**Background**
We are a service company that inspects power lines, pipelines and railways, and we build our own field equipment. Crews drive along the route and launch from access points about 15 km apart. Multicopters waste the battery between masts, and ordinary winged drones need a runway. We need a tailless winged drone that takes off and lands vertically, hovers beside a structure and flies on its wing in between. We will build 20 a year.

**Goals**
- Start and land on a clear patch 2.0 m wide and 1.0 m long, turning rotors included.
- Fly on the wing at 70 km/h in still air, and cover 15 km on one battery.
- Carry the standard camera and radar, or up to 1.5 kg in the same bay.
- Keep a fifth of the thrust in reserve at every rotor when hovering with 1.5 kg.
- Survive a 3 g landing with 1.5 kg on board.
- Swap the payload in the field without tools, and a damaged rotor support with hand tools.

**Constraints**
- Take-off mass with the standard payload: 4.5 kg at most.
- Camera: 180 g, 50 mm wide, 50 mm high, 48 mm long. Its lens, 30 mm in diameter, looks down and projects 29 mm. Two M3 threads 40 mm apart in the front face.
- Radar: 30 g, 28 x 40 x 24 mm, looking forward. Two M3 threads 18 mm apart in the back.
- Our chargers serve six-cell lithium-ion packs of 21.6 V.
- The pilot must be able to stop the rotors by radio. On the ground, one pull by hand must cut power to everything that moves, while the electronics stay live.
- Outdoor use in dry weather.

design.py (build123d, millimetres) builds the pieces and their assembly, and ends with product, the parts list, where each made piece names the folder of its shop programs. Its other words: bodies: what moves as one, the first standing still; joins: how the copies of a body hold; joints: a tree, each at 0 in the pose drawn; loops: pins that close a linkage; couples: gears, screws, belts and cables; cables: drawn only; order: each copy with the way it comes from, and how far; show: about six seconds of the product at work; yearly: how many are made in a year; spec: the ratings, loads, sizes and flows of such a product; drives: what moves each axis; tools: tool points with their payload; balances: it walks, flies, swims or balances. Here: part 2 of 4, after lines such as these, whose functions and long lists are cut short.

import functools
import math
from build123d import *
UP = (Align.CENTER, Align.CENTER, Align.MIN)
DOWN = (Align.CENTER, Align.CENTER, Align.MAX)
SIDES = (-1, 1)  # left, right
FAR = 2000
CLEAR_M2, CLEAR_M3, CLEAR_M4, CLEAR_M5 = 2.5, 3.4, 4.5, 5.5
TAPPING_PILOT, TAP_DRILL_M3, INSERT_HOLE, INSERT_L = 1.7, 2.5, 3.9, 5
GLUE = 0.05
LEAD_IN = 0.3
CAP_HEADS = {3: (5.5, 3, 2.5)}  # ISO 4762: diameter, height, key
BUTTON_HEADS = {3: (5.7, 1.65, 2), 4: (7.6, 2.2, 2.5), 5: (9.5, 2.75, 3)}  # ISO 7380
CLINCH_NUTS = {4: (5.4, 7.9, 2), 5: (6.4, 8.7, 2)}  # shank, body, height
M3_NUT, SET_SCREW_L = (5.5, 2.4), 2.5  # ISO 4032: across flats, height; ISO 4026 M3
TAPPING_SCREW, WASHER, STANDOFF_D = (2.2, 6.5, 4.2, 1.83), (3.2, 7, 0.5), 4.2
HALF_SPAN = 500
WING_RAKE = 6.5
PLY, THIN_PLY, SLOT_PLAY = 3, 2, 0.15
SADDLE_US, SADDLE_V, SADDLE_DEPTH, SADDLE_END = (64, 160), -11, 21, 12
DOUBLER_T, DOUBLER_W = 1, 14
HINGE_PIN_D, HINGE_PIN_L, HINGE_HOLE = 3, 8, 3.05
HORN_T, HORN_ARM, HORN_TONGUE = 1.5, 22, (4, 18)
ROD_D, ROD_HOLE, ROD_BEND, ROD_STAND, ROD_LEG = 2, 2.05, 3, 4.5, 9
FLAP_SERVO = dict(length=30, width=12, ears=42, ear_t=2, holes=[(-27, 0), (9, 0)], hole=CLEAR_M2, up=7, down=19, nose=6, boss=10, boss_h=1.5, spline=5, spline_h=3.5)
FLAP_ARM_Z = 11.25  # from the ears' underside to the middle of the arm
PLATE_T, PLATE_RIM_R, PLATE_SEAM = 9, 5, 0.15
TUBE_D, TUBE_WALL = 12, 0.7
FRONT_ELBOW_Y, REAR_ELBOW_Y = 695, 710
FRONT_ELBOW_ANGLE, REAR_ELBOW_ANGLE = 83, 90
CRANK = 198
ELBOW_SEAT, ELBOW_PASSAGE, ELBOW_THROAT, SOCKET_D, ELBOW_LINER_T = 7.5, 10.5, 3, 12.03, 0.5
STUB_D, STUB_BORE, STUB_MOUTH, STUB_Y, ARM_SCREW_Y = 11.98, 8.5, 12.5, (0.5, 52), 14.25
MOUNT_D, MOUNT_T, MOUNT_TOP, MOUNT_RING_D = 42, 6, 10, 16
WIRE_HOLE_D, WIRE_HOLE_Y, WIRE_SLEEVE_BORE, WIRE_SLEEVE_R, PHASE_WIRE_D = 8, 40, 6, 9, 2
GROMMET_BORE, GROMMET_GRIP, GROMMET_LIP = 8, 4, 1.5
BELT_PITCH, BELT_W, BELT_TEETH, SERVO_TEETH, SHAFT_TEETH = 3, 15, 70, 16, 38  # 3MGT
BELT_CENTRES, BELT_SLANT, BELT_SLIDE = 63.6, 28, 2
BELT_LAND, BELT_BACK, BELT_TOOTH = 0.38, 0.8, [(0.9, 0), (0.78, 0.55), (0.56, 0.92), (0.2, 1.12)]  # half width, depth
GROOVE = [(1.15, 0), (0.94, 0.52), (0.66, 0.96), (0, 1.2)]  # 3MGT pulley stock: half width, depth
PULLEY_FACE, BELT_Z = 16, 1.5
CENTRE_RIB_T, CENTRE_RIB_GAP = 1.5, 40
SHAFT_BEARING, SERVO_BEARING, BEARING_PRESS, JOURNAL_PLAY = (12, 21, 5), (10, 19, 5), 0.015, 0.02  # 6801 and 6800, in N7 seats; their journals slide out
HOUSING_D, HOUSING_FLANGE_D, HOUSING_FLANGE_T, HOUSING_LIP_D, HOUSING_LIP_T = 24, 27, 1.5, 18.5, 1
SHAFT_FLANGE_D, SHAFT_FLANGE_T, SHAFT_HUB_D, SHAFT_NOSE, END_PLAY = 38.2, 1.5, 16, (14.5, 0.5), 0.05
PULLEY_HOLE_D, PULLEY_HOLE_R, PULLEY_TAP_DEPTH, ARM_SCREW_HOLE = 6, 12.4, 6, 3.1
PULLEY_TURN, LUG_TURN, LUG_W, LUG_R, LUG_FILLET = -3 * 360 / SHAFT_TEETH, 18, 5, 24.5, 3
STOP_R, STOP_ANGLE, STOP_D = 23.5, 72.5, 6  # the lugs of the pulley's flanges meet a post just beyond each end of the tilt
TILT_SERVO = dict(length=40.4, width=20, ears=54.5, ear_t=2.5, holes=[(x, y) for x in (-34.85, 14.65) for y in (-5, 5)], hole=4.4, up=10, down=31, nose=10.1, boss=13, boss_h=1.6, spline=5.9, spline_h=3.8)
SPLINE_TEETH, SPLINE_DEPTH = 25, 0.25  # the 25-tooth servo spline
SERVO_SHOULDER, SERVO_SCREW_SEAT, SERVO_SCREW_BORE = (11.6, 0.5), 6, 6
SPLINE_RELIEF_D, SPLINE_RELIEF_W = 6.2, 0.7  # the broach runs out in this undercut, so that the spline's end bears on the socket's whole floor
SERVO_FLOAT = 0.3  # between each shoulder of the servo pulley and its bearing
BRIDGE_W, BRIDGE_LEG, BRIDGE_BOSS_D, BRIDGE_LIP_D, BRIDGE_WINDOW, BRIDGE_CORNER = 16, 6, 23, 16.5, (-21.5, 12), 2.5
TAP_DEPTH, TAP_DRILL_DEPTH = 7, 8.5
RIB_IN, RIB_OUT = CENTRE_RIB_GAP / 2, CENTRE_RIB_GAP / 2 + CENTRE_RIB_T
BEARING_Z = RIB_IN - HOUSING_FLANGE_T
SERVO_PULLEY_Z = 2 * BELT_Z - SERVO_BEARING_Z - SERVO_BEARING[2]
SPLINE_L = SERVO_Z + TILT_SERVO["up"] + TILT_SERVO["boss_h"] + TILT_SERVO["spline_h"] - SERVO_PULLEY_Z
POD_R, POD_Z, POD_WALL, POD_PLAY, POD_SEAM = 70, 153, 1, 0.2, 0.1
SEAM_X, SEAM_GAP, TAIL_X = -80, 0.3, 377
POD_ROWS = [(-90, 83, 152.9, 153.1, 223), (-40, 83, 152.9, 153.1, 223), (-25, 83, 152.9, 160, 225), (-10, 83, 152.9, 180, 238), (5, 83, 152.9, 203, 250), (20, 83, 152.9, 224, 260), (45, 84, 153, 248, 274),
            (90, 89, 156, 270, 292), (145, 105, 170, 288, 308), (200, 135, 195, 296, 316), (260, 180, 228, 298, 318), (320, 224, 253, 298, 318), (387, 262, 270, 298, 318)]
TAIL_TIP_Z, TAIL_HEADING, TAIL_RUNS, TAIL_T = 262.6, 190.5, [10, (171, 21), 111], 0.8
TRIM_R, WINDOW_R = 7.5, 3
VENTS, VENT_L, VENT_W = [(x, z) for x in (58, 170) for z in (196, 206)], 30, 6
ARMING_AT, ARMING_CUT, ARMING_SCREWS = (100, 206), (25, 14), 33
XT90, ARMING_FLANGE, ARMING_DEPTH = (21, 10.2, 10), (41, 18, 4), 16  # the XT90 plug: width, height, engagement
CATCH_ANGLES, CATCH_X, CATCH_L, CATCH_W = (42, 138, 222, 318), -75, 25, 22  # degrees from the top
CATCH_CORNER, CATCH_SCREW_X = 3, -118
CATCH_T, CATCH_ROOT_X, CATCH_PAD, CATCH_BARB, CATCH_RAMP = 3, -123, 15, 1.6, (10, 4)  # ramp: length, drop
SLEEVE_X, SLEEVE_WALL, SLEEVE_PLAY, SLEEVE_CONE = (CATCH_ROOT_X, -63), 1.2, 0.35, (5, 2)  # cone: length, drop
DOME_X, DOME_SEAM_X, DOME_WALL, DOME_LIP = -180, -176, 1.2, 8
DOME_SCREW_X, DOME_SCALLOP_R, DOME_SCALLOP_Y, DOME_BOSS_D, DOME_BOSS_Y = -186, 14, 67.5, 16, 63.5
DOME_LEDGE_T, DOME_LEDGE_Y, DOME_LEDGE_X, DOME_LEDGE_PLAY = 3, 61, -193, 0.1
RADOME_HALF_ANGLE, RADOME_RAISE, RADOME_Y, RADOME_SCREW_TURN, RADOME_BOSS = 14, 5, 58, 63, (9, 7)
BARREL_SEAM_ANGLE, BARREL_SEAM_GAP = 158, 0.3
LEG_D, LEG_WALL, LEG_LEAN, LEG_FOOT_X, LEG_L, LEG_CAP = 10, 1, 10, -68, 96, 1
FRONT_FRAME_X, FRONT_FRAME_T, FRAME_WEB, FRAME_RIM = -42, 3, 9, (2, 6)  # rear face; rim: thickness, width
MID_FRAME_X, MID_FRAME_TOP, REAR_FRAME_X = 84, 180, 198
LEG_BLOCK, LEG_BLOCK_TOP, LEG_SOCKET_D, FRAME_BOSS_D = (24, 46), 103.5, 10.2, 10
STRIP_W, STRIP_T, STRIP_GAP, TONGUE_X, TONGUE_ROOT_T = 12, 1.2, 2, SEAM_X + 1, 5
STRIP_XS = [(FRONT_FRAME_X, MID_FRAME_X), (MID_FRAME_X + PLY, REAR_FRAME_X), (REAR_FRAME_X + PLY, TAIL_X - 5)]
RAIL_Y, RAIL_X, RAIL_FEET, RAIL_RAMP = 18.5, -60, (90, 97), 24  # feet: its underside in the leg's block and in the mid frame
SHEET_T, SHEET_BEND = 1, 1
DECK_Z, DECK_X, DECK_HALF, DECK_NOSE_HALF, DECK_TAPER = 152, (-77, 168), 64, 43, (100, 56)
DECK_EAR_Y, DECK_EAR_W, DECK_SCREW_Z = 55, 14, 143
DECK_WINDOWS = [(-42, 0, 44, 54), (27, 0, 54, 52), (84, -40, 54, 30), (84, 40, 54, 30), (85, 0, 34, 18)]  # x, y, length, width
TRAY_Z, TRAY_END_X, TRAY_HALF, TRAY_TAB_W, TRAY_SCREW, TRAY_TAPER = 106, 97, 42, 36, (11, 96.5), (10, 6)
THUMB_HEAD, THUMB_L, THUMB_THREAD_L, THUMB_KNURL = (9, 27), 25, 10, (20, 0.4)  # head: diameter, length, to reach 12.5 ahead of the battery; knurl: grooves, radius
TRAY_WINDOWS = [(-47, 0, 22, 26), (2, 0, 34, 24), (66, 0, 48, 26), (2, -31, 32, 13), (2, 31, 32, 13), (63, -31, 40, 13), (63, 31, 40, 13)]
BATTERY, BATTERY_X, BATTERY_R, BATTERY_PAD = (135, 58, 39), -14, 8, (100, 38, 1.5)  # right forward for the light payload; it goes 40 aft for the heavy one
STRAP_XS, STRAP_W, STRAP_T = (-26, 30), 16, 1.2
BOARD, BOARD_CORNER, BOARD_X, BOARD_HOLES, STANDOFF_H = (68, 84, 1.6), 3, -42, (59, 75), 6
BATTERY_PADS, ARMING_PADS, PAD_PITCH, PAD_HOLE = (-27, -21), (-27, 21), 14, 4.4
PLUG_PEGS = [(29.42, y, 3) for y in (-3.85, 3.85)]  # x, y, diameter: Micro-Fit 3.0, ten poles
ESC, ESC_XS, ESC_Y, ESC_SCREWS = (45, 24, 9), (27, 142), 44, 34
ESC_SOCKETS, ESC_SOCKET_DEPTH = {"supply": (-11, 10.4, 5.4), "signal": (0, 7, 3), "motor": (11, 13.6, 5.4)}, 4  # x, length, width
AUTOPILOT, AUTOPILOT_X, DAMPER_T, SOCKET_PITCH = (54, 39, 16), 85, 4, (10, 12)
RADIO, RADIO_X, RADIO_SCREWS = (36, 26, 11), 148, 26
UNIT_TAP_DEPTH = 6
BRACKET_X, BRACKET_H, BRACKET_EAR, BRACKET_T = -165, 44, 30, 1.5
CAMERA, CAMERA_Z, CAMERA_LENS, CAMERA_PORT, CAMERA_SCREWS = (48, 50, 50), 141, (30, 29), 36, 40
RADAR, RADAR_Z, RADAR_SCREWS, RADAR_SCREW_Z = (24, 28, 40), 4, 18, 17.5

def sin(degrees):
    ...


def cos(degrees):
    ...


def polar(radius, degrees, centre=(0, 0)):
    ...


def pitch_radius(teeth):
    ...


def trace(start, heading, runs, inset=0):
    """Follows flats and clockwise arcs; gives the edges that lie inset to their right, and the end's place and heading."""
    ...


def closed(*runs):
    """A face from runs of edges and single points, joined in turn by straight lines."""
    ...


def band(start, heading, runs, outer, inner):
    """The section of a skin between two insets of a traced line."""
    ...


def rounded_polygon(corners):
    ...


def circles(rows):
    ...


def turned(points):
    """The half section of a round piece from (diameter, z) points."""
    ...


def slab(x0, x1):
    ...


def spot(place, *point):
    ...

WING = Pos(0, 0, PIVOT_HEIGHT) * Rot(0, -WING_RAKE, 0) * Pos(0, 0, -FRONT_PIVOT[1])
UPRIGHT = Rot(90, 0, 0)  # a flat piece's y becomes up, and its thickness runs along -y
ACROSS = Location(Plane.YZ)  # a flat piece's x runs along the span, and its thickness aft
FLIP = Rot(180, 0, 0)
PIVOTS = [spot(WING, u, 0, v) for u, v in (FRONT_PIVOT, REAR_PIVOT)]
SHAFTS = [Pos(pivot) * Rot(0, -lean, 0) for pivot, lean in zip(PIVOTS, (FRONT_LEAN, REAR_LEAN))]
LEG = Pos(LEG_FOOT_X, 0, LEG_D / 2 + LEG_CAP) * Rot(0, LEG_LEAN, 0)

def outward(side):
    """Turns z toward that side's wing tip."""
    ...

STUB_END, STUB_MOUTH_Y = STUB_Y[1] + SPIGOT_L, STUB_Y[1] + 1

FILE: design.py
HOUSING_BODY_D, HOUSING_SEAT_D, HOUSING_L = HOUSING_D - 0.03, SHAFT_BEARING[1] - BEARING_PRESS, SHAFT_BEARING[2] + HOUSING_LIP_T


def make_bearing_housing():
    body, outside, width, end = HOUSING_BODY_D, HOUSING_SEAT_D, SHAFT_BEARING[2], HOUSING_L
    with BuildPart() as housing:
        revolve(turned([(outside + 2 * LEAD_IN, 0), (HOUSING_FLANGE_D, 0), (HOUSING_FLANGE_D, HOUSING_FLANGE_T), (body, HOUSING_FLANGE_T), (body, end - LEAD_IN), (body - 2 * LEAD_IN, end),
                        (HOUSING_LIP_D, end), (HOUSING_LIP_D, width), (outside, width), (outside, LEAD_IN)]))
    return housing.part


PULLEY_HOLES, FLANGE_SCREWS = ([polar(PULLEY_HOLE_R, 36 * k) for k in range(10) if (k % 5 == 0) == tapped] for tapped in (False, True))


def tip_diameter(teeth):
    return 2 * (pitch_radius(teeth) - BELT_LAND)


def pulley_stock(teeth):
    """The section of toothed bar, with a groove on the y axis."""
    tips = tip_diameter(teeth) / 2
    groove = [(GROOVE[0][0], math.sqrt(tips ** 2 - GROOVE[0][0] ** 2)), *((s, tips - depth) for s, depth in GROOVE[1:])]
    points = [*groove, *((-s, y) for s, y in groove[-2::-1]), polar(tips, 90 + 180 / teeth)]
    ring = [Vector(at).rotate(Axis.Z, 360 * k / teeth) for k in range(teeth) for at in points]
    return Face(Wire([Edge.make_three_point_arc(ring[k - 2], ring[k - 1], ring[k]) for k in range(0, len(ring), 2)]))


PULLEY_END, TEETH_Z = BEARING_Z - END_PLAY, (BELT_Z - PULLEY_FACE / 2, BELT_Z + PULLEY_FACE / 2)
FLANGE_ZS = (TEETH_Z[0] - SHAFT_FLANGE_T, TEETH_Z[1])


def hub_profile(length):
    """A hub as (diameter, depth from its end); its nose touches only the bearing's inner ring."""
    return [(SHAFT_NOSE[0], 0), (SHAFT_NOSE[0], SHAFT_NOSE[1]), (SHAFT_HUB_D, SHAFT_NOSE[1]), (SHAFT_HUB_D, length)]


def make_pulley_flange():
    """One on each side of a shaft pulley guides the belt; their lugs are the stop."""
    with BuildPart() as flange:
        with BuildSketch() as outline:
            Circle(SHAFT_FLANGE_D / 2)
            Rectangle(LUG_W, LUG_R, LUG_TURN, align=(Align.CENTER, Align.MIN))
            fillet([corner for corner in outline.vertices() if abs(math.hypot(corner.X, corner.Y) - SHAFT_FLANGE_D / 2) < 0.01 and corner.Y > 1], LUG_FILLET)
            add(circles([(0, 0, SHAFT_HUB_D + SLOT_PLAY), *((*at, PULLEY_HOLE_D - 0.5) for at in PULLEY_HOLES), *((*at, ARM_SCREW_HOLE) for at in FLANGE_SCREWS)]), mode=Mode.SUBTRACT)
        extrude(amount=SHAFT_FLANGE_T)
    return flange.part


def make_shaft_pulley():
    """Couples the left and the right shaft, which plug into it."""
    front, back = ([(d, way * (PULLEY_END - depth)) for d, depth in hub_profile(PULLEY_END - way * z)] for way, z in zip(SIDES, TEETH_Z))
    with BuildPart() as pulley:
        revolve(turned([(0, -PULLEY_END), *front, *back[::-1], (0, PULLEY_END)]))
        extrude(Pos(0, 0, TEETH_Z[0]) * pulley_stock(SHAFT_TEETH), PULLEY_FACE, dir=(0, 0, 1))
        with Locations([turn * Pos(0, 0, PULLEY_END) for turn in (Pos(), FLIP)]):
            CounterSinkHole(SOCKET_D / 2, SOCKET_D / 2 + LEAD_IN, CENTRE_RIB_GAP, 90)
        with Locations(PULLEY_HOLES):
            Cylinder(PULLEY_HOLE_D / 2, CENTRE_RIB_GAP, mode=Mode.SUBTRACT)
        with Locations([Pos(*at, z) * turn for at in FLANGE_SCREWS for z, turn in zip(TEETH_Z, (FLIP, Pos()))]):
            CounterBoreHole(TAP_DRILL_M3 / 2, 1.5, PULLEY_TAP_DEPTH, PULLEY_FACE)
        with Locations([Pos(0, 0, side * ARM_SCREW_Y) * UPRIGHT for side in SIDES]):
            Cylinder(ARM_SCREW_HOLE / 2, SHAFT_HUB_D + 1, mode=Mode.SUBTRACT)
    return pulley.part


def make_stop_post():
    """Spans both centre ribs, so that the lugs meet it between two supports."""
    with BuildPart() as post:
        Cylinder(STOP_D / 2, CENTRE_RIB_GAP)
        with Locations([turn * Pos(0, 0, RIB_IN) for turn in (Pos(), FLIP)]):
            CounterBoreHole(TAP_DRILL_M3 / 2, 1.5, TAP_DEPTH, TAP_DRILL_DEPTH)
    return post.part


def spline_outline(d):
    return [polar(d / 2 - SPLINE_DEPTH * (k % 2), 180 * k / SPLINE_TEETH) for k in range(2 * SPLINE_TEETH)]


SPLINE_SOCKET_D = TILT_SERVO["spline"] + 0.04
SPLINE_PILOT_D = 5.4
SERVO_PULLEY_L = 2 * (BELT_Z - SERVO_PULLEY_Z)


def servo_journal():
    """Either end of the servo pulley as (diameter, depth from the end); the shoulder stands clear of the bearing, and can meet only its inner ring."""
    journal, width = SERVO_BEARING[0] - JOURNAL_PLAY, SERVO_BEARING[2]
    shoulder = width + SERVO_FLOAT
    return [(journal - 2 * LEAD_IN, 0), (journal, LEAD_IN), (journal, shoulder), (SERVO_SHOULDER[0], shoulder), (SERVO_SHOULDER[0], width + SERVO_SHOULDER[1])]


def make_servo_pulley():
    """Runs in the bridge on a bearing each side of the belt, so that the servo's spline takes none of the belt's pull; the spline and its screw alone locate it endwise."""
    end, relief = servo_journal(), SPLINE_L - SPLINE_RELIEF_W
    bore = [(SERVO_SCREW_BORE, SERVO_PULLEY_L), (SERVO_SCREW_BORE, SERVO_SCREW_SEAT), (CLEAR_M3, SERVO_SCREW_SEAT), (CLEAR_M3, SPLINE_L),
            (SPLINE_RELIEF_D, SPLINE_L), (SPLINE_RELIEF_D, relief), (SPLINE_PILOT_D, relief), (SPLINE_PILOT_D, 0)]
    with BuildPart() as pulley:
        revolve(turned([(0, 0), *end, *((d, SERVO_PULLEY_L - depth) for d, depth in end[::-1]), (0, SERVO_PULLEY_L)]))
        extrude(Pos(0, 0, end[-1][1]) * pulley_stock(SERVO_TEETH), PULLEY_FACE, dir=(0, 0, 1))
        revolve(turned([(0, SERVO_PULLEY_L), *bore, (0, 0)]), mode=Mode.SUBTRACT)
        extrude(closed(*spline_outline(SPLINE_SOCKET_D)), SPLINE_L, mode=Mode.SUBTRACT)
    return pulley.part


BRIDGE_LEG_XS = sorted({x for x, _ in TILT_SERVO["holes"]})
BRIDGE_SPAN, BRIDGE_SEAT_D = RIB_IN + SERVO_PULLEY_Z, SERVO_BEARING[1] - BEARING_PRESS
BRIDGE_H = BRIDGE_SPAN + SERVO_PULLEY_L + HOUSING_LIP_T


def bridge_outline():
    with BuildSketch() as outline:
        with Locations((sum(BRIDGE_LEG_XS) / 2, 0)):
            RectangleRounded(BRIDGE_LEG_XS[1] - BRIDGE_LEG_XS[0] + BRIDGE_LEG, BRIDGE_W, 1.5)
        Circle(BRIDGE_BOSS_D / 2)
        fillet([corner for corner in outline.vertices() if abs(corner.X) < BRIDGE_BOSS_D / 2 - 1], 6)
    return outline.sketch


def belt_window():
    """The belt's way between the bridge's two plates, seen along the belt."""
    left, right = BRIDGE_LEG_XS[0], BRIDGE_LEG_XS[1] - BRIDGE_LEG / 2
    with BuildSketch() as window:
        with Locations(((left + right) / 2, RIB_IN + BELT_Z)):
            RectangleRounded(right - left, SERVO_PULLEY_L - 2 * SERVO_BEARING[2], BRIDGE_CORNER)
    return window.sketch


def make_servo_bridge():
    """Two bearing plates, bored in line, on two legs that reach both centre ribs, so that the belt's pull bends neither."""
    with BuildPart() as bridge:
        extrude(bridge_outline(), CENTRE_RIB_GAP, dir=(0, 0, 1))
        for start, end in ((0, BRIDGE_SPAN), (BRIDGE_H, CENTRE_RIB_GAP)):
            with Locations((sum(BRIDGE_LEG_XS) / 2, 0, start)):
                Box(BRIDGE_LEG_XS[1] - BRIDGE_LEG_XS[0] - BRIDGE_LEG, 2 * BRIDGE_BOSS_D, end - start, align=UP, mode=Mode.SUBTRACT)
        extrude(Plane.XZ * belt_window(), BRIDGE_BOSS_D, both=True, mode=Mode.SUBTRACT)
        with Locations(Pos(0, 0, BRIDGE_SPAN) * FLIP):
            CounterSinkHole(BRIDGE_SEAT_D / 2, BRIDGE_SEAT_D / 2 + LEAD_IN, SERVO_PULLEY_L, 90)
        with Locations((0, 0, BRIDGE_H)):
            Hole(BRIDGE_LIP_D / 2, 2 * HOUSING_LIP_T)
        with Locations((BRIDGE_WINDOW[0], 0, BRIDGE_H)):
            Hole(BRIDGE_WINDOW[1] / 2, BRIDGE_H - BRIDGE_SPAN)
        with Locations([Pos(*at) * end for at in TILT_SERVO["holes"] for end in (FLIP, Pos(0, 0, CENTRE_RIB_GAP))]):
            CounterBoreHole(TAP_DRILL_M3 / 2, 1.5, TAP_DEPTH, TAP_DRILL_DEPTH)
    return bridge.part


def belt_point(along, out):
    """A point beside the belt's pitch line, counted from the top of the shaft pulley; y runs toward the servo."""
    big, small = pitch_radius(SHAFT_TEETH), pitch_radius(SERVO_TEETH)
    slant = math.degrees(math.asin((big - small) / BELT_CENTRES))
    wrap, run = big * math.radians(90 + slant), BELT_CENTRES * cos(slant)
    side, along = math.copysign(1, along), abs(along)
    if along < wrap:
        x, y = polar(big + out, math.degrees(along / big) - 90)
    elif along < wrap + run:
        x, y = polar(along - wrap, 90 + slant, polar(big + out, slant))
    else:
        x, y = polar(small + out, slant + math.degrees((along - wrap - run) / small), (0, BELT_CENTRES))
    return (side * x, y)


def make_belt():
    big, small = pitch_radius(SHAFT_TEETH) + BELT_BACK, pitch_radius(SERVO_TEETH) + BELT_BACK
    slant = math.degrees(math.asin((big - small) / BELT_CENTRES))
    tooth = [(-s, depth) for s, depth in BELT_TOOTH] + BELT_TOOTH[::-1]
    inside = [belt_point(k * BELT_PITCH + s, -BELT_LAND - depth) for k in range(1 - BELT_TEETH // 2, 1 + BELT_TEETH // 2) for s, depth in tooth]
    with BuildPart() as belt:
        with BuildSketch():
            add(closed([Edge.make_three_point_arc(*(polar(big, turn) for turn in (180 - slant, 270, slant)))], [Edge.make_three_point_arc(*(polar(small, turn, (0, BELT_CENTRES)) for turn in (slant, 90, 180 - slant)))]))
            add(closed(*inside), mode=Mode.SUBTRACT)
        extrude(amount=BELT_W / 2, both=True)
    return belt.part


def make_servo_case(size):
    """The underside of the ears lies on z = 0, and the output on the z axis."""
    middle = size["nose"] - size["length"] / 2
    with BuildPart() as case:
        with BuildSketch(Plane.XY.offset(-size["down"])):
            with Locations((middle, 0)):
                RectangleRounded(size["length"], size["width"], 1)
        extrude(amount=size["down"] + size["up"])
        with BuildSketch():
            with Locations((middle, 0)):
                RectangleRounded(size["ears"], size["width"] - 1, 1.5)
            with Locations(size["holes"]):
                Circle(size["hole"] / 2, mode=Mode.SUBTRACT)
        extrude(amount=size["ear_t"])
        with Locations((0, 0, size["up"])):
            Cylinder(size["boss"] / 2, size["boss_h"], align=UP)
        with Locations((0, 0, size["up"] + size["boss_h"])):
            Hole(size["spline"] / 2 + 0.1, 3)
    return case.part


def make_tilt_servo_output():
    collar = TILT_SERVO["up"] + TILT_SERVO["boss_h"]
    with BuildPart() as output:
        with Locations((0, 0, collar + 0.2)):
            Cylinder(TILT_SERVO["spline"] / 2, 3.1, align=DOWN)
        extrude(Pos(0, 0, collar) * closed(*spline_outline(TILT_SERVO["spline"])), TILT_SERVO["spline_h"])
        with Locations((0, 0, collar + TILT_SERVO["spline_h"])):
            Hole(1.5, 5)
    return output.part


def make_flaperon_servo_output():
    """The output with the servo's own arm, which points along y."""
    collar = FLAP_SERVO["up"] + FLAP_SERVO["boss_h"]
    with BuildPart() as output:
        with Locations((0, 0, collar - 2.9)):
            Cylinder(FLAP_SERVO["spline"] / 2, FLAP_SERVO["spline_h"] + 4, align=UP)
        with Locations((0, 0, collar + 0.3)):
            Cylinder(4, FLAP_SERVO["spline_h"], align=UP)
        with BuildSketch(Plane.XY.offset(FLAP_ARM_Z)):
            SlotCenterPoint((0, HORN_ARM / 2), (0, HORN_ARM), 6)
            add(circles([(0, HORN_ARM, ROD_HOLE)]), mode=Mode.SUBTRACT)
        extrude(amount=HORN_T / 2, both=True)
    return output.part


# Pod

def pod_row(x):
    """Belly, foot and top of the flat side, and crown at x, on curves that never overshoot the rows."""
    k = max(i for i, row in enumerate(POD_ROWS[:-1]) if row[0] <= max(x, POD_ROWS[0][0]))
    step = POD_ROWS[k + 1][0] - POD_ROWS[k][0]
    t, heights = (x - POD_ROWS[k][0]) / step, []
    for column in range(1, 5):
        rates = [(b[column] - a[column]) / (b[0] - a[0]) for a, b in zip(POD_ROWS, POD_ROWS[1:])]
        slopes = [rates[0], *(2 * p * q / (p + q) if p * q > 0 else 0 for p, q in zip(rates, rates[1:])), rates[-1]]
        a, b = POD_ROWS[k][column], POD_ROWS[k + 1][column]
        heights.append(a + (b - a) * t * t * (3 - 2 * t) + step * t * (1 - t) * (slopes[k] * (1 - t) - slopes[k + 1] * t))
    return heights


def pod_section(x, inset):
    """An elliptic belly and crown with flat sides between, drawn flat with x across the pod and y up."""
    (belly, foot, top, crown), ahead, behind = pod_row(x), pod_row(x - 1), pod_row(x + 1)
    lift, drop = (inset * math.hypot(1, (behind[i] - ahead[i]) / 2) for i in (0, 3))
    half = POD_R - inset
    arc = lambda side, base, tip: Edge.make_bezier((side * half, base), (side * half, tip), (0, tip), weights=[1, cos(45), 1])
    return Wire([edge for side in SIDES for edge in (arc(side, foot, belly + lift), Edge.make_line((side * half, foot), (side * half, top)), arc(side, top, crown - drop))])


@functools.cache
def hull(inset):
    first, last, count = POD_ROWS[0][0], POD_ROWS[-1][0], 41
    return Solid.make_loft([Plane.YZ.offset(x) * pod_section(x, inset) for x in (first + (last - first) * k / (count - 1) for k in range(count))])


def pod_trim():
    """What is routed off the top of a shell, seen from the side: room for the wing, and the seat of the tail surface."""
    tail, root, _ = trace((TAIL_X, TAIL_TIP_Z), TAIL_HEADING, TAIL_RUNS)
    under_wing = lambda x: (x, spot(WING, 0, 0, 0).Z + (x - spot(WING, 0, 0, 0).X) * sin(WING_RAKE) / cos(WING_RAKE) - POD_SEAM)
    beyond, corner = polar(-4 * TRIM_R, TAIL_HEADING, (TAIL_X, TAIL_TIP_Z)), under_wing(root[0])
    with BuildSketch() as trim:
        add(closed(beyond, tail, corner, under_wing(SEAM_X / 2), (SEAM_X / 2, 400), (beyond[0], 400)))
        fillet(trim.vertices().sort_by_distance((*corner, 0))[0], TRIM_R)
    return trim.sketch


def pod_windows(side):
    """Seen from the side: catch windows, vents and, on the right, the hole for the arming socket."""
    with BuildSketch() as windows:
        for angle in CATCH_ANGLES[:2]:
            edges = [POD_Z + POD_R * cos(angle + way * math.degrees(CATCH_W / 2 + 1.5) / POD_R) for way in SIDES]
            with Locations((CATCH_X + CATCH_L / 2, sum(edges) / 2)):
                RectangleRounded(CATCH_L, edges[0] - edges[1], WINDOW_R)
        with Locations(VENTS):
            SlotOverall(VENT_L, VENT_W)
        if side > 0:
            with Locations(ARMING_AT):
                RectangleRounded(*ARMING_CUT, WINDOW_R)
    return windows.sketch


def pod_holes(side):
    """Screw holes in a flat side as (x, z, diameter)."""
    saddle = [(point.X, point.Z, CLEAR_M4) for point in (spot(WING, u, 0, SADDLE_V) for u in SADDLE_US)]
    return saddle + [(ARMING_AT[0] + way * ARMING_SCREWS / 2, ARMING_AT[1], CLEAR_M3) for way in SIDES if side > 0]


@functools.cache
def pod_skin():
    with BuildPart() as skin:
        add(hull(0))
        add(slab(SEAM_X, TAIL_X), mode=Mode.INTERSECT)
        extrude(Plane.XZ * pod_trim(), 2 * POD_R, both=True, mode=Mode.SUBTRACT)
        add(hull(POD_WALL), mode=Mode.SUBTRACT)
    return skin.part


def make_pod_shell(side):
    with BuildPart() as shell:
        add(pod_skin())
        split(bisect_by=Plane(origin=(0, side * POD_SEAM, 0), z_dir=(0, side, 0)))
        extrude(Plane.XZ * pod_windows(side), 2 * POD_R, both=True, mode=Mode.SUBTRACT)
        for x, z, d in pod_holes(side):
            with Locations(Pos(x, 0, z) * UPRIGHT):
                Cylinder(d / 2, 4 * POD_R, mode=Mode.SUBTRACT)
        with Locations(LEG):
            Cylinder(LEG_D / 2 + 0.5, LEG_L, align=UP, mode=Mode.SUBTRACT)
    return shell.part


def make_left_pod_shell():
    return make_pod_shell(-1)


def make_right_pod_shell():
    return make_pod_shell(1)


def belly_height(x, y, inset):
    (belly, foot, _, _), ahead, behind = pod_row(x), pod_row(x - 1), pod_row(x + 1)
    depth = foot - belly - inset * math.hypot(1, (behind[0] - ahead[0]) / 2)
    return foot - depth * math.sqrt(1 - (y / (POD_R - inset)) ** 2)


def make_seam_strip(start, end):
    """Lies in the belly between two frames; both shells are bonded to it."""
    outside, stations = POD_WALL + 2 * GLUE, [start + STRIP_GAP + (end - start - 2 * STRIP_GAP) * k / 12 for k in range(13)]
    rise = belly_height(start, STRIP_W / 2, outside) - belly_height(start, 0, outside)
    arc = lambda z, way: Edge.make_three_point_arc((-way * STRIP_W / 2, z + rise), (0, z), (way * STRIP_W / 2, z + rise))
    with BuildPart() as strip:
        with BuildLine() as keel:
            Spline([(x, 0, belly_height(x, 0, outside)) for x in stations])
        with BuildSketch(Plane(origin=keel.wire() @ 0, x_dir=(0, 1, 0), z_dir=keel.wire() % 0)):
            add(closed([arc(0, 1)], [arc(STRIP_T, -1)]))
        sweep(path=keel.wire())
        fillet([edge for edge in strip.edges() if abs(edge.center().Y) < 1 and edge.length < 2 * STRIP_W], 0.4 * STRIP_T)
    return strip.part


def make_front_strip():
    return make_seam_strip(*STRIP_XS[0])


def make_mid_strip():
    return make_seam_strip(*STRIP_XS[1])


def make_tail_strip():
    return make_seam_strip(*STRIP_XS[2])


def make_tail_surface():
    """Carries the wing's upper line on over the pod and turns up at its end; the slit under its edge lets the cooling air out."""
    with BuildPart() as tail:
        extrude(Plane.XZ * band((TAIL_X, TAIL_TIP_Z), TAIL_HEADING, TAIL_RUNS, 0, TAIL_T), POD_R, both=True)
    return tail.part


def guide_slots():
    with BuildSketch() as slots:
        for z, half in ((DECK_Z, DECK_HALF), (TRAY_Z, TRAY_HALF)):
            with Locations((0, z + SHEET_T / 2)):
                Rectangle(2 * (half + POD_PLAY), SHEET_T + 2 * POD_PLAY)
                Rectangle(2 * half - 3, 10, align=(Align.CENTER, Align.MIN))
    return slots.sketch


DECK_EAR_X = FRONT_FRAME_X - FRAME_RIM[1]
TRAY_TAB_X = FRONT_FRAME_X - LEG_BLOCK[0]
FRAME_SCREWS = [*((DECK_EAR_X, side * DECK_EAR_Y, DECK_SCREW_Z) for side in SIDES), *((TRAY_TAB_X, side * TRAY_SCREW[0], TRAY_SCREW[1]) for side in SIDES)]
FRAME_INSERTS = [Pos(FRONT_FRAME_X, y, z) * Rot(0, 90, 0) for _, y, z in FRAME_SCREWS]  # set from behind, so that the screws draw them onto a shoulder


def tongues(play):
    """The widths of the front frame's upper and lower tongue, seen along the pod's axis."""
    with BuildSketch() as widths:
        Rectangle(STRIP_W + 2 * play, POD_R, align=(Align.CENTER, Align.MIN))
        Rectangle(LEG_BLOCK[1] + 2 * play, POD_R, align=(Align.CENTER, Align.MAX))
    return widths.sketch


def make_front_frame():
    """A flanged ring that guides deck and battery tray, with the leg's socket at its foot. Two tongues tie the shells up to the mouth; being unlike, they key the nose."""
    outside, back = POD_R - POD_WALL - 2 * GLUE, Plane.YZ.offset(FRONT_FRAME_X)
    with BuildPart() as tapered:
        revolve(closed((FRONT_FRAME_X, outside), (TONGUE_X, outside), (TONGUE_X, outside - FRAME_RIM[0]), (FRONT_FRAME_X, outside - TONGUE_ROOT_T)), Axis.X)
        extrude(back * tongues(0), POD_R, both=True, mode=Mode.INTERSECT)
    with BuildPart() as frame:
        for web, width in ((FRAME_WEB, FRONT_FRAME_T), FRAME_RIM):
            with BuildSketch(back):
                with Locations((0, POD_Z)):
                    Circle(outside)
                    Circle(outside - web, mode=Mode.SUBTRACT)
            extrude(amount=-width)
        with BuildSketch(back):
            with Locations([(side * (DECK_EAR_Y + 3), DECK_SCREW_Z) for side in SIDES]):
                SlotCenterToCenter(6, FRAME_BOSS_D)
        extrude(amount=-FRAME_RIM[1])
        with BuildSketch(back):
            with Locations((0, LEG_BLOCK_TOP)):
                Rectangle(LEG_BLOCK[1], POD_R, align=(Align.CENTER, Align.MAX))
            with Locations((0, POD_Z)):
                Circle(outside, mode=Mode.INTERSECT)
        extrude(amount=-LEG_BLOCK[0])
        with Locations((0, 0, POD_Z)):
            add(tapered.part)
        with Locations([(RAIL_X, side * RAIL_Y, RAIL_FEET[0]) for side in SIDES]):
            Box(LEG_BLOCK[0], PLY + SLOT_PLAY, LEG_BLOCK_TOP - RAIL_FEET[0], align=(Align.MIN, Align.CENTER, Align.MIN), mode=Mode.SUBTRACT)
        extrude(back * guide_slots(), FRAME_RIM[1], both=True, mode=Mode.SUBTRACT)
        with Locations(LEG):
            Cylinder(LEG_SOCKET_D / 2, LEG_L, align=UP, mode=Mode.SUBTRACT)
        with Locations(FRAME_INSERTS):
            CounterBoreHole(CLEAR_M3 / 2, INSERT_HOLE / 2, INSERT_L, LEG_BLOCK[0])
    return frame.part


def make_mid_frame():
    with BuildPart() as frame:
        with BuildSketch():
            add(Face(pod_section(MID_FRAME_X + PLY, POD_WALL + 2 * GLUE)))
            add(Face(pod_section(MID_FRAME_X + PLY, POD_WALL + FRAME_WEB + 1)), mode=Mode.SUBTRACT)
            with Locations((0, MID_FRAME_TOP)):
                Rectangle(FAR, FAR, align=(Align.CENTER, Align.MIN), mode=Mode.SUBTRACT)
            with Locations([(side * RAIL_Y, RAIL_FEET[1]) for side in SIDES]):
                Rectangle(PLY + SLOT_PLAY, 2 * FRAME_WEB, align=(Align.CENTER, Align.MIN), mode=Mode.SUBTRACT)
            add(guide_slots(), mode=Mode.SUBTRACT)
        extrude(amount=PLY, dir=(0, 0, 1))
    return frame.part


def make_tray_rail():
    """Braces the leg's block against the mid frame. The straps pass over it, and its ramp lifts the tray's end into that frame's slots."""
    (front, rear), end = RAIL_FEET, MID_FRAME_X + PLY
    low, high = TRAY_Z - STRAP_T - POD_PLAY, TRAY_Z - POD_PLAY
    with BuildPart() as rail:
        extrude(closed((RAIL_X, front), (FRONT_FRAME_X, front), (MID_FRAME_X, rear), (end, rear), (end, high), (MID_FRAME_X - 4, high), (MID_FRAME_X - RAIL_RAMP, low), (RAIL_X, low)), PLY, dir=(0, 0, 1))
    return rail.part


def make_rear_frame():
    root, heading = trace((TAIL_X, TAIL_TIP_Z), TAIL_HEADING, TAIL_RUNS)[1:]
    top = root[1] + (REAR_FRAME_X + PLY - root[0]) * sin(heading) / cos(heading)
    belly = pod_row(REAR_FRAME_X + PLY)[0]
    with BuildPart() as frame:
        with BuildSketch():
            add(Face(pod_section(REAR_FRAME_X + PLY, POD_WALL + 2 * GLUE)))
            with Locations((0, top)):
                Rectangle(FAR, FAR, align=(Align.CENTER, Align.MIN), mode=Mode.SUBTRACT)
            add(rounded_polygon([(side * (POD_R - 12), z, radius) for side, z, radius in ((-1, belly + 14, 50), (1, belly + 14, 50), (1, top - 12, 10), (-1, top - 12, 10))]), mode=Mode.SUBTRACT)
        extrude(amount=PLY, dir=(0, 0, 1))
    return frame.part


def make_saddle_doubler():
    pitch = SADDLE_US[1] - SADDLE_US[0]
    with BuildPart() as doubler:
        with BuildSketch():
            SlotCenterToCenter(pitch, DOUBLER_W)
            with GridLocations(pitch, 0, 2, 1):
                Circle(CLINCH_NUTS[4][0] / 2, mode=Mode.SUBTRACT)
        extrude(amount=DOUBLER_T)
    return doubler.part


def make_front_leg():
    with BuildPart() as leg:
        Cylinder(LEG_D / 2, LEG_L, align=UP)
        Cylinder(LEG_D / 2 - LEG_WALL, LEG_L, align=UP, mode=Mode.SUBTRACT)
    return leg.part


def make_leg_cap():
    with BuildPart() as cap:
        Sphere(LEG_D / 2 + LEG_CAP)
        Cylinder(LEG_D / 2 + LEG_CAP, 8, align=UP)
        Cylinder(0.97 * LEG_D / 2, 8, align=UP, mode=Mode.SUBTRACT)
    return cap.part


def bent_tab(width, height):
    """A tab bent down from a sheet that lies on z = 0 and runs toward +x; its inner face is x = 0."""
    with BuildPart() as tab:
        runs = [height - SHEET_BEND, (SHEET_BEND + SHEET_T, 90), 1]
        extrude(Plane.XZ * band((-SHEET_T, -height), 90, runs, 0, SHEET_T), width / 2, both=True)
    return tab.part


DECK_EAR_H = DECK_Z - DECK_SCREW_Z + 6
DECK_STANDOFFS = [(BOARD_X + a * BOARD_HOLES[0] / 2, b * BOARD_HOLES[1] / 2) for a in SIDES for b in SIDES]
ESC_PLACES = [(x, side * ESC_Y) for x in ESC_XS for side in SIDES]
DECK_SCREWS = [(x + way * pitch / 2, y) for (x, y), pitch in (*((at, ESC_SCREWS) for at in ESC_PLACES), ((RADIO_X, 0), RADIO_SCREWS)) for way in SIDES]


def deck_plan():
    """The deck up to the bends of its two ears, with a relief on each side of them."""
    bend, inner, outer = DECK_EAR_X + SHEET_BEND, DECK_EAR_Y - DECK_EAR_W / 2, DECK_EAR_Y + DECK_EAR_W / 2
    half = [(DECK_X[0], DECK_NOSE_HALF, 4), (bend + 2, DECK_NOSE_HALF, 1), (bend + 2, inner, 1), (bend, inner, 0), (bend, outer, 0), (bend + 2, outer, 0), (bend + 4, DECK_HALF, 0), (DECK_TAPER[0], DECK_HALF, 20), (DECK_X[1], DECK_TAPER[1], 4)]
    with BuildSketch() as plan:
        add(rounded_polygon(half + [(x, -y, radius) for x, y, radius in half[::-1]]))
        for x, y, length, width in DECK_WINDOWS:
            with Locations((x, y)):
                RectangleRounded(length, width, 6, mode=Mode.SUBTRACT)
        add(circles([*((*at, STANDOFF_D) for at in DECK_STANDOFFS), *((*at, CLEAR_M3) for at in DECK_SCREWS)]), mode=Mode.SUBTRACT)
    return plan.sketch


def make_deck():
    """Carries the electronics and cools the speed controllers."""
    with BuildPart() as deck:
        extrude(deck_plan(), SHEET_T, dir=(0, 0, 1))
        with Locations([(DECK_EAR_X, side * DECK_EAR_Y) for side in SIDES]):
            add(bent_tab(DECK_EAR_W, DECK_EAR_H))
        with Locations([Pos(DECK_EAR_X, side * DECK_EAR_Y, DECK_SCREW_Z - DECK_Z) * ACROSS for side in SIDES]):
            Cylinder(CLEAR_M3 / 2, 4 * SHEET_T, mode=Mode.SUBTRACT)
    return deck.part


TRAY_TAB_H = TRAY_Z - TRAY_SCREW[1] + 5

def tray_plan():
    bend = TRAY_TAB_X + SHEET_BEND
    run, rise = TRAY_TAPER  # the tail finds the slots by its taper, and the shoulders stay clear of the catches
    half = [(bend, TRAY_TAB_W / 2, 0), (bend + 3, TRAY_TAB_W / 2, 1), (bend + 3, TRAY_HALF - 2 * rise, 4), (DECK_EAR_X - 1, TRAY_HALF - rise, 2), (DECK_EAR_X - 1, TRAY_HALF, 2),
            (TRAY_END_X - run, TRAY_HALF, 4), (TRAY_END_X, TRAY_HALF - rise, 4)]
    with BuildSketch() as plan:
        add(rounded_polygon(half + [(x, -y, radius) for x, y, radius in half[::-1]]))
        for x, y, length, width in TRAY_WINDOWS:
            with Locations((x, y)):
                RectangleRounded(length, width, 6, mode=Mode.SUBTRACT)
        with Locations([(x, side * (BATTERY[1] + STRAP_T) / 2) for x in STRAP_XS for side in SIDES]):
            RectangleRounded(STRAP_W + 2, STRAP_T + 1.5, 1, mode=Mode.SUBTRACT)
    return plan.sketch


def make_battery_tray():
    with BuildPart() as tray:
        extrude(tray_plan(), SHEET_T, dir=(0, 0, 1))
        with Locations((TRAY_TAB_X, 0)):
            add(bent_tab(TRAY_TAB_W, TRAY_TAB_H))
        with Locations([Pos(TRAY_TAB_X, side * TRAY_SCREW[0], TRAY_SCREW[1] - TRAY_Z) * ACROSS for side in SIDES]):
            Cylinder(CLEAR_M3 / 2, 4 * SHEET_T, mode=Mode.SUBTRACT)
    return tray.part


def make_tray_screw():
    """A thumb screw whose long knurled head can be gripped ahead of the battery."""
    (head, height), (grooves, radius) = THUMB_HEAD, THUMB_KNURL
    with BuildPart() as screw:
        revolve(turned([*shank(3, THUMB_L), (head, 0), (head, height - 0.5), (head - 1, height), (0, height)]))
        with Locations((0, 0, 2)), PolarLocations(head / 2, grooves):
            Cylinder(radius, height, align=UP, mode=Mode.SUBTRACT)
    return screw.part


def make_battery():
    with BuildPart() as battery:
        Box(*BATTERY, align=UP)
        fillet(battery.edges().filter_by(Axis.X), BATTERY_R)
    return battery.part


def make_battery_strap():
    low, high, half = -SHEET_T, BATTERY_PAD[2] + BATTERY[2], BATTERY[1] / 2
    loop = lambda t: rounded_polygon([(-half - t, low - t, 0.2 + t), (half + t, low - t, 0.2 + t), (half + t, high + t, BATTERY_R + t), (-half - t, high + t, BATTERY_R + t)])
    with BuildPart() as strap:
        extrude(Plane.YZ * loop(STRAP_T), STRAP_W / 2, both=True)
        extrude(Plane.YZ * loop(0), STRAP_W, both=True, mode=Mode.SUBTRACT)
    return strap.part


def make_power_board():
    with BuildPart() as board:
        with BuildSketch():
            RectangleRounded(*BOARD[:2], BOARD_CORNER)
            with GridLocations(*BOARD_HOLES, 2, 2):
                Circle(1.6, mode=Mode.SUBTRACT)
            add(circles([*PLUG_PEGS, *((x, y + way * PAD_PITCH / 2, PAD_HOLE) for x, y in (BATTERY_PADS, ARMING_PADS) for way in SIDES)]), mode=Mode.SUBTRACT)
        extrude(amount=BOARD[2])
    return board.part


def make_damper():
    with BuildPart() as pad:
        with BuildSketch():
            RectangleRounded(AUTOPILOT[0] - 4, AUTOPILOT[1] - 4, 4)
        extrude(amount=DAMPER_T)
    return pad.part


# Nose: the quick-change payload bay, about the pod's axis

def ring_sector(outer, inner, start, end):
    """A section across the pod between two angles, counted from the top toward the right."""
    return band(polar(outer, 90 - start), -start, [(outer, end - start)], 0, outer - inner)


BARREL_X = (DOME_SEAM_X + POD_PLAY, SEAM_X - SEAM_GAP)
SLEEVE_R = POD_R - POD_WALL - 2 * GLUE
CAMERA_X = BRACKET_X + CAMERA[0] / 2
CATCH_SEAT_R = SLEEVE_R - SLEEVE_WALL - GLUE
CATCH_SCREWS = [Rot(-angle, 0, 0) * Pos(CATCH_SCREW_X, 0) for angle in CATCH_ANGLES[1:3]]  # z outward
BARREL_SEAM_TURN = math.degrees(BARREL_SEAM_GAP / POD_R) / 2
BARREL_ANGLES = (BARREL_SEAM_ANGLE + BARREL_SEAM_TURN, BARREL_SEAM_ANGLE + 360 - BARREL_SEAM_TURN)


def make_nose_barrel():
    with BuildPart() as barrel:
        extrude(Plane.YZ.offset(BARREL_X[0]) * ring_sector(POD_R, POD_R - POD_WALL, *BARREL_ANGLES), BARREL_X[1] - BARREL_X[0], dir=(1, 0, 0))
        with Locations((CAMERA_X, 0, -POD_R)):
            Cylinder(CAMERA_PORT / 2, 20, mode=Mode.SUBTRACT)
        with Locations(CATCH_SCREWS):
            Cylinder(CLEAR_M3 / 2, 2 * POD_R, align=UP, mode=Mode.SUBTRACT)
    return barrel.part


SLEEVE_NOTCH_TURN = math.degrees(CATCH_W / 2 + 1) / SLEEVE_R
SLEEVE_NOTCH_X = CATCH_ROOT_X + CATCH_PAD


def make_nose_sleeve():
    """Bonded into the barrel, it finds the pod's mouth with its cone; it is notched round the four catches and the frame's two tongues."""
    (start, end), mouth, spigot = SLEEVE_X, BARREL_X[1], POD_R - POD_WALL - SLEEVE_PLAY
    outside = [(start, SLEEVE_R), (mouth - 1, SLEEVE_R), (mouth, spigot), (end - SLEEVE_CONE[0], spigot), (end, spigot - SLEEVE_CONE[1])]
    with BuildPart() as sleeve:
        revolve(closed(*outside, *((x, radius - SLEEVE_WALL) for x, radius in outside[::-1])), Axis.X)
        for angle in CATCH_ANGLES:
            extrude(Plane.YZ.offset(SLEEVE_NOTCH_X) * ring_sector(POD_R, POD_R - 6, angle - SLEEVE_NOTCH_TURN, angle + SLEEVE_NOTCH_TURN), POD_R, dir=(1, 0, 0), mode=Mode.SUBTRACT)
        extrude(Plane.YZ.offset(SEAM_X) * tongues(1), POD_R, dir=(1, 0, 0), mode=Mode.SUBTRACT)
        with Locations(CATCH_SCREWS):
            Cylinder(CLEAR_M3 / 2, POD_R, align=UP, mode=Mode.SUBTRACT)
    return sleeve.part


def make_catch():
    """A spring tongue whose pale button snaps right through a window of the pod, and lets go at about 7 N; drawn at the top of the pod."""
    seat, tip = CATCH_SEAT_R, POD_R - POD_WALL + CATCH_BARB
    front, rear = CATCH_X + POD_PLAY, CATCH_X + CATCH_L - 1
    with BuildPart() as catch:
        revolve(Plane.XZ * closed((CATCH_ROOT_X, seat - CATCH_T), (rear, seat - CATCH_T), (rear, tip - CATCH_RAMP[1]), (rear - CATCH_RAMP[0], tip), (front, tip), (front, seat), (CATCH_ROOT_X, seat)), Axis.X)
        with BuildSketch(Plane.XY.offset(POD_R + CATCH_BARB)):
            with Locations(((CATCH_ROOT_X + rear) / 2, 0)):
                RectangleRounded(rear - CATCH_ROOT_X, CATCH_W - 2, CATCH_CORNER)
            with Locations((CATCH_SCREW_X, 0)):
                Circle(CLEAR_M3 / 2, mode=Mode.SUBTRACT)
        extrude(amount=-12, mode=Mode.INTERSECT)
    return catch.part


RADOME = Rot(0, RADOME_RAISE, 0)  # about the dome's centre
RADOME_SCREWS = [RADOME * Rot(0, 0, -side * RADOME_SCREW_TURN) * Rot(0, -90, 0) for side in SIDES]  # z outward
SPOT_FACE = 0.3
RADOME_INSERT_R = POD_R - DOME_WALL - 0.3


def radome_gore(grow):
    """The lens-shaped opening across the dome's tip that the radome fills."""
    with BuildPart() as gore:
        with BuildSketch(Plane(RADOME * ACROSS)):
            Ellipse(POD_R + grow, POD_R * sin(RADOME_HALF_ANGLE) + grow)
            Rectangle(2 * (RADOME_Y + grow), POD_R, mode=Mode.INTERSECT)
        extrude(amount=-2 * POD_R)
    return gore.part


def make_dome():
    """About its centre. The lip is bonded into the barrel; two bosses carry the payload bracket, and a ledge over and under each of its ears keeps it from turning."""
    seam, screw_x = DOME_SEAM_X - DOME_X, DOME_SCREW_X - DOME_X
    inside, lip = POD_R - DOME_WALL, SLEEVE_R
    with BuildPart() as ledges:
        front, rear, radius = DOME_LEDGE_X - DOME_X, seam + DOME_LIP - 1, lip - DOME_WALL / 2
        revolve(closed((front, 0), (rear, 0), (rear, radius), (0, radius), (-1, POD_R - DOME_WALL / 2), (front, math.sqrt((POD_R - DOME_WALL / 2) ** 2 - front ** 2))), Axis.X)
        with BuildSketch(Plane.YZ):
            with GridLocations(DOME_LEDGE_Y + POD_R, BRACKET_EAR_H + 2 * DOME_LEDGE_PLAY + DOME_LEDGE_T, 2, 2):
                Rectangle(POD_R - DOME_LEDGE_Y, DOME_LEDGE_T)
        extrude(amount=POD_R, both=True, mode=Mode.INTERSECT)
    with BuildPart() as dome:
        outside = [Edge.make_three_point_arc((-POD_R, 0), polar(POD_R, 135), (0, POD_R))]
        hollow = [Edge.make_three_point_arc(polar(inside, 96), polar(inside, 135), (-inside, 0))]
        skin = [outside, (seam, POD_R), (seam, lip), (seam + DOME_LIP - 0.5, lip), (seam + DOME_LIP, lip - 0.5)]
        revolve(closed(*skin, (seam + DOME_LIP, lip - DOME_WALL), (0, lip - DOME_WALL), hollow), Axis.X)
        for side in SIDES:
            with Locations(Pos(screw_x, 0, 0) * outward(side)):
                with Locations((0, 0, DOME_BOSS_Y)):
                    Cylinder(DOME_BOSS_D / 2, 4, align=UP)
                with Locations((0, 0, DOME_SCALLOP_Y - 2)):
                    Cylinder(DOME_SCALLOP_R + 1, 6, align=UP)
        revolve(closed(*skin, (seam + DOME_LIP, 0)), Axis.X, mode=Mode.INTERSECT)
        add(ledges.part)
        for side in SIDES:
            with Locations(Pos(screw_x, 0, 0) * outward(side)):
                with Locations((0, 0, DOME_SCALLOP_Y)):
                    Cylinder(DOME_SCALLOP_R, 5, align=UP, mode=Mode.SUBTRACT)
                Cylinder(CLEAR_M5 / 2, POD_R, align=UP, mode=Mode.SUBTRACT)
        add(radome_gore(POD_PLAY), mode=Mode.SUBTRACT)
        with Locations([screw * Pos(0, 0, POD_R - SPOT_FACE) for screw in RADOME_SCREWS]):
            Cylinder(BUTTON_HEADS[4][0] / 2 + 0.2, 2, align=UP, mode=Mode.SUBTRACT)
            Cylinder(CLEAR_M4 / 2, 5, mode=Mode.SUBTRACT)
    return dome.part


def make_radome():
    """The pale window of the collision radar; its flange lies inside the dome."""
    inside = POD_R - DOME_WALL - GLUE
    with BuildPart() as flange:
        Sphere(inside, rotation=(90, 0, 0))
        add(radome_gore(3), mode=Mode.INTERSECT)
        with Locations([screw * Pos(0, 0, inside - RADOME_BOSS[1]) for screw in RADOME_SCREWS]):
            Cylinder(RADOME_BOSS[0] / 2, RADOME_BOSS[1] - 0.2, align=UP)
    with BuildPart() as radome:
        Sphere(POD_R, rotation=(90, 0, 0))
        add(radome_gore(0), mode=Mode.INTERSECT)
        add(flange.part)
        Sphere(inside - 1, rotation=(90, 0, 0), mode=Mode.SUBTRACT)
        with Locations([screw * Pos(0, 0, inside - RADOME_BOSS[1]) for screw in RADOME_SCREWS]):
            Cylinder(RADOME_BOSS[0] / 2, RADOME_BOSS[1] - 0.2, align=UP)
            Cylinder(2.52, RADOME_BOSS[1], align=UP, mode=Mode.SUBTRACT)
    return radome.part


BRACKET_R = 2 * BRACKET_T  # outside of its bends
BRACKET_RUNS = [BRACKET_EAR - BRACKET_R, (BRACKET_R, 90), 2 * (DOME_BOSS_Y - BRACKET_R), (BRACKET_R, 90), BRACKET_EAR - BRACKET_R]
BRACKET_EAR_H = 20
CAMERA_HOLES = [(way * CAMERA_SCREWS / 2, CAMERA_Z - POD_Z + 12) for way in SIDES]
RADAR_HOLES = [(way * RADAR_SCREWS / 2, RADAR_SCREW_Z) for way in SIDES]


def bracket_web():
    return rounded_polygon([(a * (CAMERA[1] / 2 + 4), b * BRACKET_H / 2, 5) for a, b in ((1, 1), (-1, 1), (-1, -1), (1, -1))])


def bracket_holes():
    return Compound(circles([(*at, CLEAR_M3) for at in CAMERA_HOLES + RADAR_HOLES]))


def make_payload_bracket():
    with BuildPart() as bracket:
        extrude(band((BRACKET_X - BRACKET_EAR, DOME_BOSS_Y), 0, BRACKET_RUNS, 0, BRACKET_T), BRACKET_EAR_H / 2, both=True)
        extrude(Plane.YZ.offset(BRACKET_X) * bracket_web(), BRACKET_T, dir=(-1, 0, 0))
        extrude(Plane.YZ.offset(BRACKET_X) * bracket_holes(), 2 * BRACKET_T, both=True, mode=Mode.SUBTRACT)
        with Locations(Pos(DOME_SCREW_X, 0, 0) * UPRIGHT):
            Cylinder(CLINCH_NUTS[5][0] / 2, 2 * POD_R, mode=Mode.SUBTRACT)
    return bracket.part


# Bought parts

def hex_socket(key, top, depth):
    return Pos(0, 0, top - depth) * Solid.extrude(closed(*[polar(key / 2 / cos(30), 60 * k) for k in range(6)]), (0, 0, depth + 1))


def shank(d, length):
    return [(0, -length), (0.76 * d, -length), (d, 0.12 * d - length), (d, 0)]


def make_cap_screw(d, length):
    head, height, key = CAP_HEADS[d]
    with BuildPart() as screw:
        revolve(turned([*shank(d, length), (head, 0), (head, 0.9 * height), (0.9 * head, height), (0, height)]))
        add(hex_socket(key, height, 0.55 * height), mode=Mode.SUBTRACT)
    return screw.part


def make_button_screw(d, length):
    head, height, key = BUTTON_HEADS[d]
    with BuildPart() as screw:
        crown = [Edge.make_three_point_arc((head / 2, 0.15 * height), (0.38 * head, 0.68 * height), (0.22 * head, height))]
        revolve(Plane.XZ * closed(*[(width / 2, z) for width, z in shank(d, length)], (head / 2, 0), crown, (0, height)))
        add(hex_socket(key, height, 0.65 * height), mode=Mode.SUBTRACT)
    return screw.part


def make_set_screw():
    with BuildPart() as screw:
        revolve(turned([*shank(3, SET_SCREW_L), (0, 0)]))
        add(hex_socket(1.5, 0, 1), mode=Mode.SUBTRACT)
    return screw.part


def make_tapping_screw():
    d, length, head, height = TAPPING_SCREW
    with BuildPart() as screw:
        revolve(turned([(0, -length), (0.4, -length), (d, 0.8 * d - length), (d, 0), (head, 0), (head, 0.58 * height), (0.67 * head, height), (0, height)]))
        with Locations((0, 0, height)), PolarLocations(0, 2, angular_range=180):
            Box(d, 0.5, 2, mode=Mode.SUBTRACT)
    return screw.part


def make_ring(bore, outside, height, z=0):
    """Washers, inserts, standoffs and bearing rings."""
    with BuildPart() as ring:
        revolve(turned([(bore, z), (outside, z), (outside, z + height), (bore, z + height)]))
    return ring.part


def make_m3_nut():
    with BuildPart() as nut:
        with BuildSketch():
            RegularPolygon(M3_NUT[0] / 2, 6, major_radius=False)
            Circle(1.5, mode=Mode.SUBTRACT)
        extrude(amount=M3_NUT[1])
    return nut.part


def make_grommet():
    """Closes the crank's end round the motor's leads."""
    plug = 1.03 * (TUBE_D - 2 * TUBE_WALL)
    with BuildPart() as grommet:
        revolve(turned([(GROMMET_BORE, -GROMMET_GRIP), (plug, -GROMMET_GRIP), (plug, 0), (TUBE_D + 1, 0), (TUBE_D, GROMMET_LIP), (GROMMET_BORE, GROMMET_LIP)]))
    return grommet.part


def make_wire_sleeve():
    """Soft tube that lines a stub's side hole; it is slit, to go over the three wires once the arm is in."""
    with BuildPart() as sleeve:
        with Locations(Pos(0, 0, WIRE_HOLE_Y) * UPRIGHT):
            Cylinder(1.03 * WIRE_HOLE_D / 2, WIRE_SLEEVE_R, align=DOWN)
            Cylinder(WIRE_SLEEVE_BORE / 2, WIRE_SLEEVE_R, align=DOWN, mode=Mode.SUBTRACT)
            Box(0.2, WIRE_HOLE_D, WIRE_SLEEVE_R, align=(Align.CENTER, Align.MAX, Align.MAX), mode=Mode.SUBTRACT)
        Cylinder(STUB_BORE / 2, STUB_END, align=UP, mode=Mode.SUBTRACT)
    return sleeve.part


def make_elbow_liner(angle):
    """Soft tube, kinked into an elbow's throat, that keeps the wires off its inner corner."""
    with BuildPart() as liner:
        with BuildSketch(Plane.YZ.offset(ELBOW_SEAT)):
            Circle(ELBOW_PASSAGE / 2)
            Circle(ELBOW_PASSAGE / 2 - ELBOW_LINER_T, mode=Mode.SUBTRACT)
        extrude(amount=-ELBOW_SEAT - ELBOW_THROAT)
        mitre = Plane(origin=(0, 0, 0), z_dir=polar(1, angle / 2 - 90))
        split(bisect_by=mitre)
        mirror(about=mitre)
    return liner.part


def make_clinch_nut(d):
    spigot, body, height = CLINCH_NUTS[d]
    with BuildPart() as nut:
        revolve(turned([(d, -0.9), (spigot, -0.9), (spigot, 0), (body, 0), (body, height), (d, height)]))
    return nut.part


def make_hinge_pin():
    with BuildPart() as pin:
        Cylinder(HINGE_PIN_D / 2, HINGE_PIN_L, align=UP)
        chamfer(pin.edges().filter_by(GeomType.CIRCLE), LEAD_IN)
    return pin.part


def make_bearing_rings(size):
    bore, outside, width = size
    race = bore + 2.9
    return make_ring(bore, race, width), make_ring(race + 0.1, outside, width)


def make_unit(size, taps=(), radius=2):
    """The case of an electronic unit; it stands on z = 0."""
    with BuildPart() as unit:
        with BuildSketch():
            RectangleRounded(*size[:2], radius)
        extrude(amount=size[2])
        chamfer(unit.edges().group_by(Axis.Z)[-1], 0.6)
        if taps:
            with Locations(taps):
                Cylinder(1.5, UNIT_TAP_DEPTH, align=UP, mode=Mode.SUBTRACT)
    return unit.part


def pair(pitch):
    return [(way * pitch / 2, 0) for way in SIDES]


def make_speed_controller():
    with BuildPart() as controller:
        add(make_unit(ESC, pair(ESC_SCREWS)))
        with Locations((0, 0, ESC[2])), GridLocations(0, 3, 1, 7):  # cooling fins
            Box(ESC[0], 1.6, 2, align=DOWN, mode=Mode.SUBTRACT)
        for x, length, width in ESC_SOCKETS.values():
            with Locations((x, 0, ESC[2])):
                Box(width + 2, length + 2, 2, align=DOWN)
            with BuildSketch(Plane.XY.offset(ESC[2])) as socket:  # keyed by two cut corners
                with Locations((x, 0)):
                    Rectangle(width, length)
                chamfer(socket.vertices().group_by(Axis.Y)[0], width / 4)
            extrude(amount=-ESC_SOCKET_DEPTH, mode=Mode.SUBTRACT)
    return controller.part


def make_autopilot():
    with BuildPart() as autopilot:
        add(make_unit(AUTOPILOT, radius=4))
        with Locations((0, 0, AUTOPILOT[2])), GridLocations(*SOCKET_PITCH, 5, 3):  # sockets
            Box(8, 4, 4, align=DOWN, mode=Mode.SUBTRACT)
    return autopilot.part


def make_camera():
    """Looks down through the belly. It is screwed on by its front face, which lies on z = 0 with y up."""
    with BuildPart() as camera:
        with Locations((0, CAMERA_Z - POD_Z)):
            add(make_unit((CAMERA[1], CAMERA[2], CAMERA[0])))
        with Locations(Pos(0, CAMERA_Z - POD_Z - CAMERA[2] / 2, CAMERA[0] / 2) * UPRIGHT):
            Cylinder(CAMERA_LENS[0] / 2, CAMERA_LENS[1], align=UP)
            with Locations((0, 0, CAMERA_LENS[1])):
                Hole(CAMERA_LENS[0] / 2 - 3, 2)
        with Locations(CAMERA_HOLES):
            Cylinder(1.5, UNIT_TAP_DEPTH, align=UP, mode=Mode.SUBTRACT)
    return camera.part


RADAR_TAPS = [(x, y - RADAR_Z) for x, y in RADAR_HOLES]


def make_arming_socket():
    """An XT90 panel socket; its flange lies inside the wall, whose inner face is z = 0."""
    with BuildPart() as socket:
        with BuildSketch():
            RectangleRounded(*ARMING_FLANGE[:2], WINDOW_R)
            with Locations(pair(ARMING_SCREWS)):
                Circle(1.5, mode=Mode.SUBTRACT)
        extrude(amount=-ARMING_FLANGE[2])
        with BuildSketch(Plane.XY.offset(POD_WALL)):
            RectangleRounded(ARMING_CUT[0] - 2 * POD_PLAY, ARMING_CUT[1] - 2 * POD_PLAY, WINDOW_R)
        extrude(amount=-ARMING_DEPTH)
        with Locations((0, 0, POD_WALL)):
            Box(*XT90, align=DOWN, mode=Mode.SUBTRACT)
    return socket.part


def make_arming_key():
    """An XT90 plug with its two pins bridged, and a grip to pull it by."""
    with BuildPart() as key:
        Box(XT90[0] + 0.06, XT90[1] + 0.06, XT90[2], align=DOWN)
        with BuildSketch():
            RectangleRounded(*ARMING_CUT, WINDOW_R)
        extrude(amount=ARMING_DEPTH)
        with Locations(Pos(0, 0, ARMING_DEPTH - 5) * UPRIGHT):
            Cylinder(2.5, 2 * ARMING_CUT[1], mode=Mode.SUBTRACT)
    return key.part


# Places

def across_span(y, thickness=PLY):
    """A rib whose middle lies at y."""
    return WING * Pos(0, y + thickness / 2) * UPRIGHT


def upside(flipped):
    return FLIP if flipped else Pos()


NOSE, DOME, DECK, TRAY = Pos(0, 0, POD_Z), Pos(DOME_X, 0, POD_Z), Pos(0, 0, DECK_Z), Pos(0, 0, TRAY_Z)
FORWARD = Rot(0, -90, 0)  # turns z toward the nose
PLATES = [Pos(0, side * (HALF_SPAN + PLATE_T / 2)) * UPRIGHT for side in SIDES]
BUSHES = [(side, Pos(pivot.X, 0, pivot.Z)) for pivot in PIVOTS for side in SIDES]
ARMS = [*(SHAFTS[0] * Pos(0, side * FRONT_ELBOW_Y) * Rot(0, 0, 180 + side * (90 - FRONT_ELBOW_ANGLE)) for side in SIDES), *(SHAFTS[1] * Pos(0, side * REAR_ELBOW_Y) for side in SIDES)]
ELBOWS = [arm * upside(flipped) for arm, flipped in zip(ARMS, (True, False, False, True))]
ELBOW_ANGLES = (FRONT_ELBOW_ANGLE, FRONT_ELBOW_ANGLE, REAR_ELBOW_ANGLE, REAR_ELBOW_ANGLE)
MOTORS = [arm * Pos(CRANK, 0, MOUNT_TOP) for arm in ARMS]
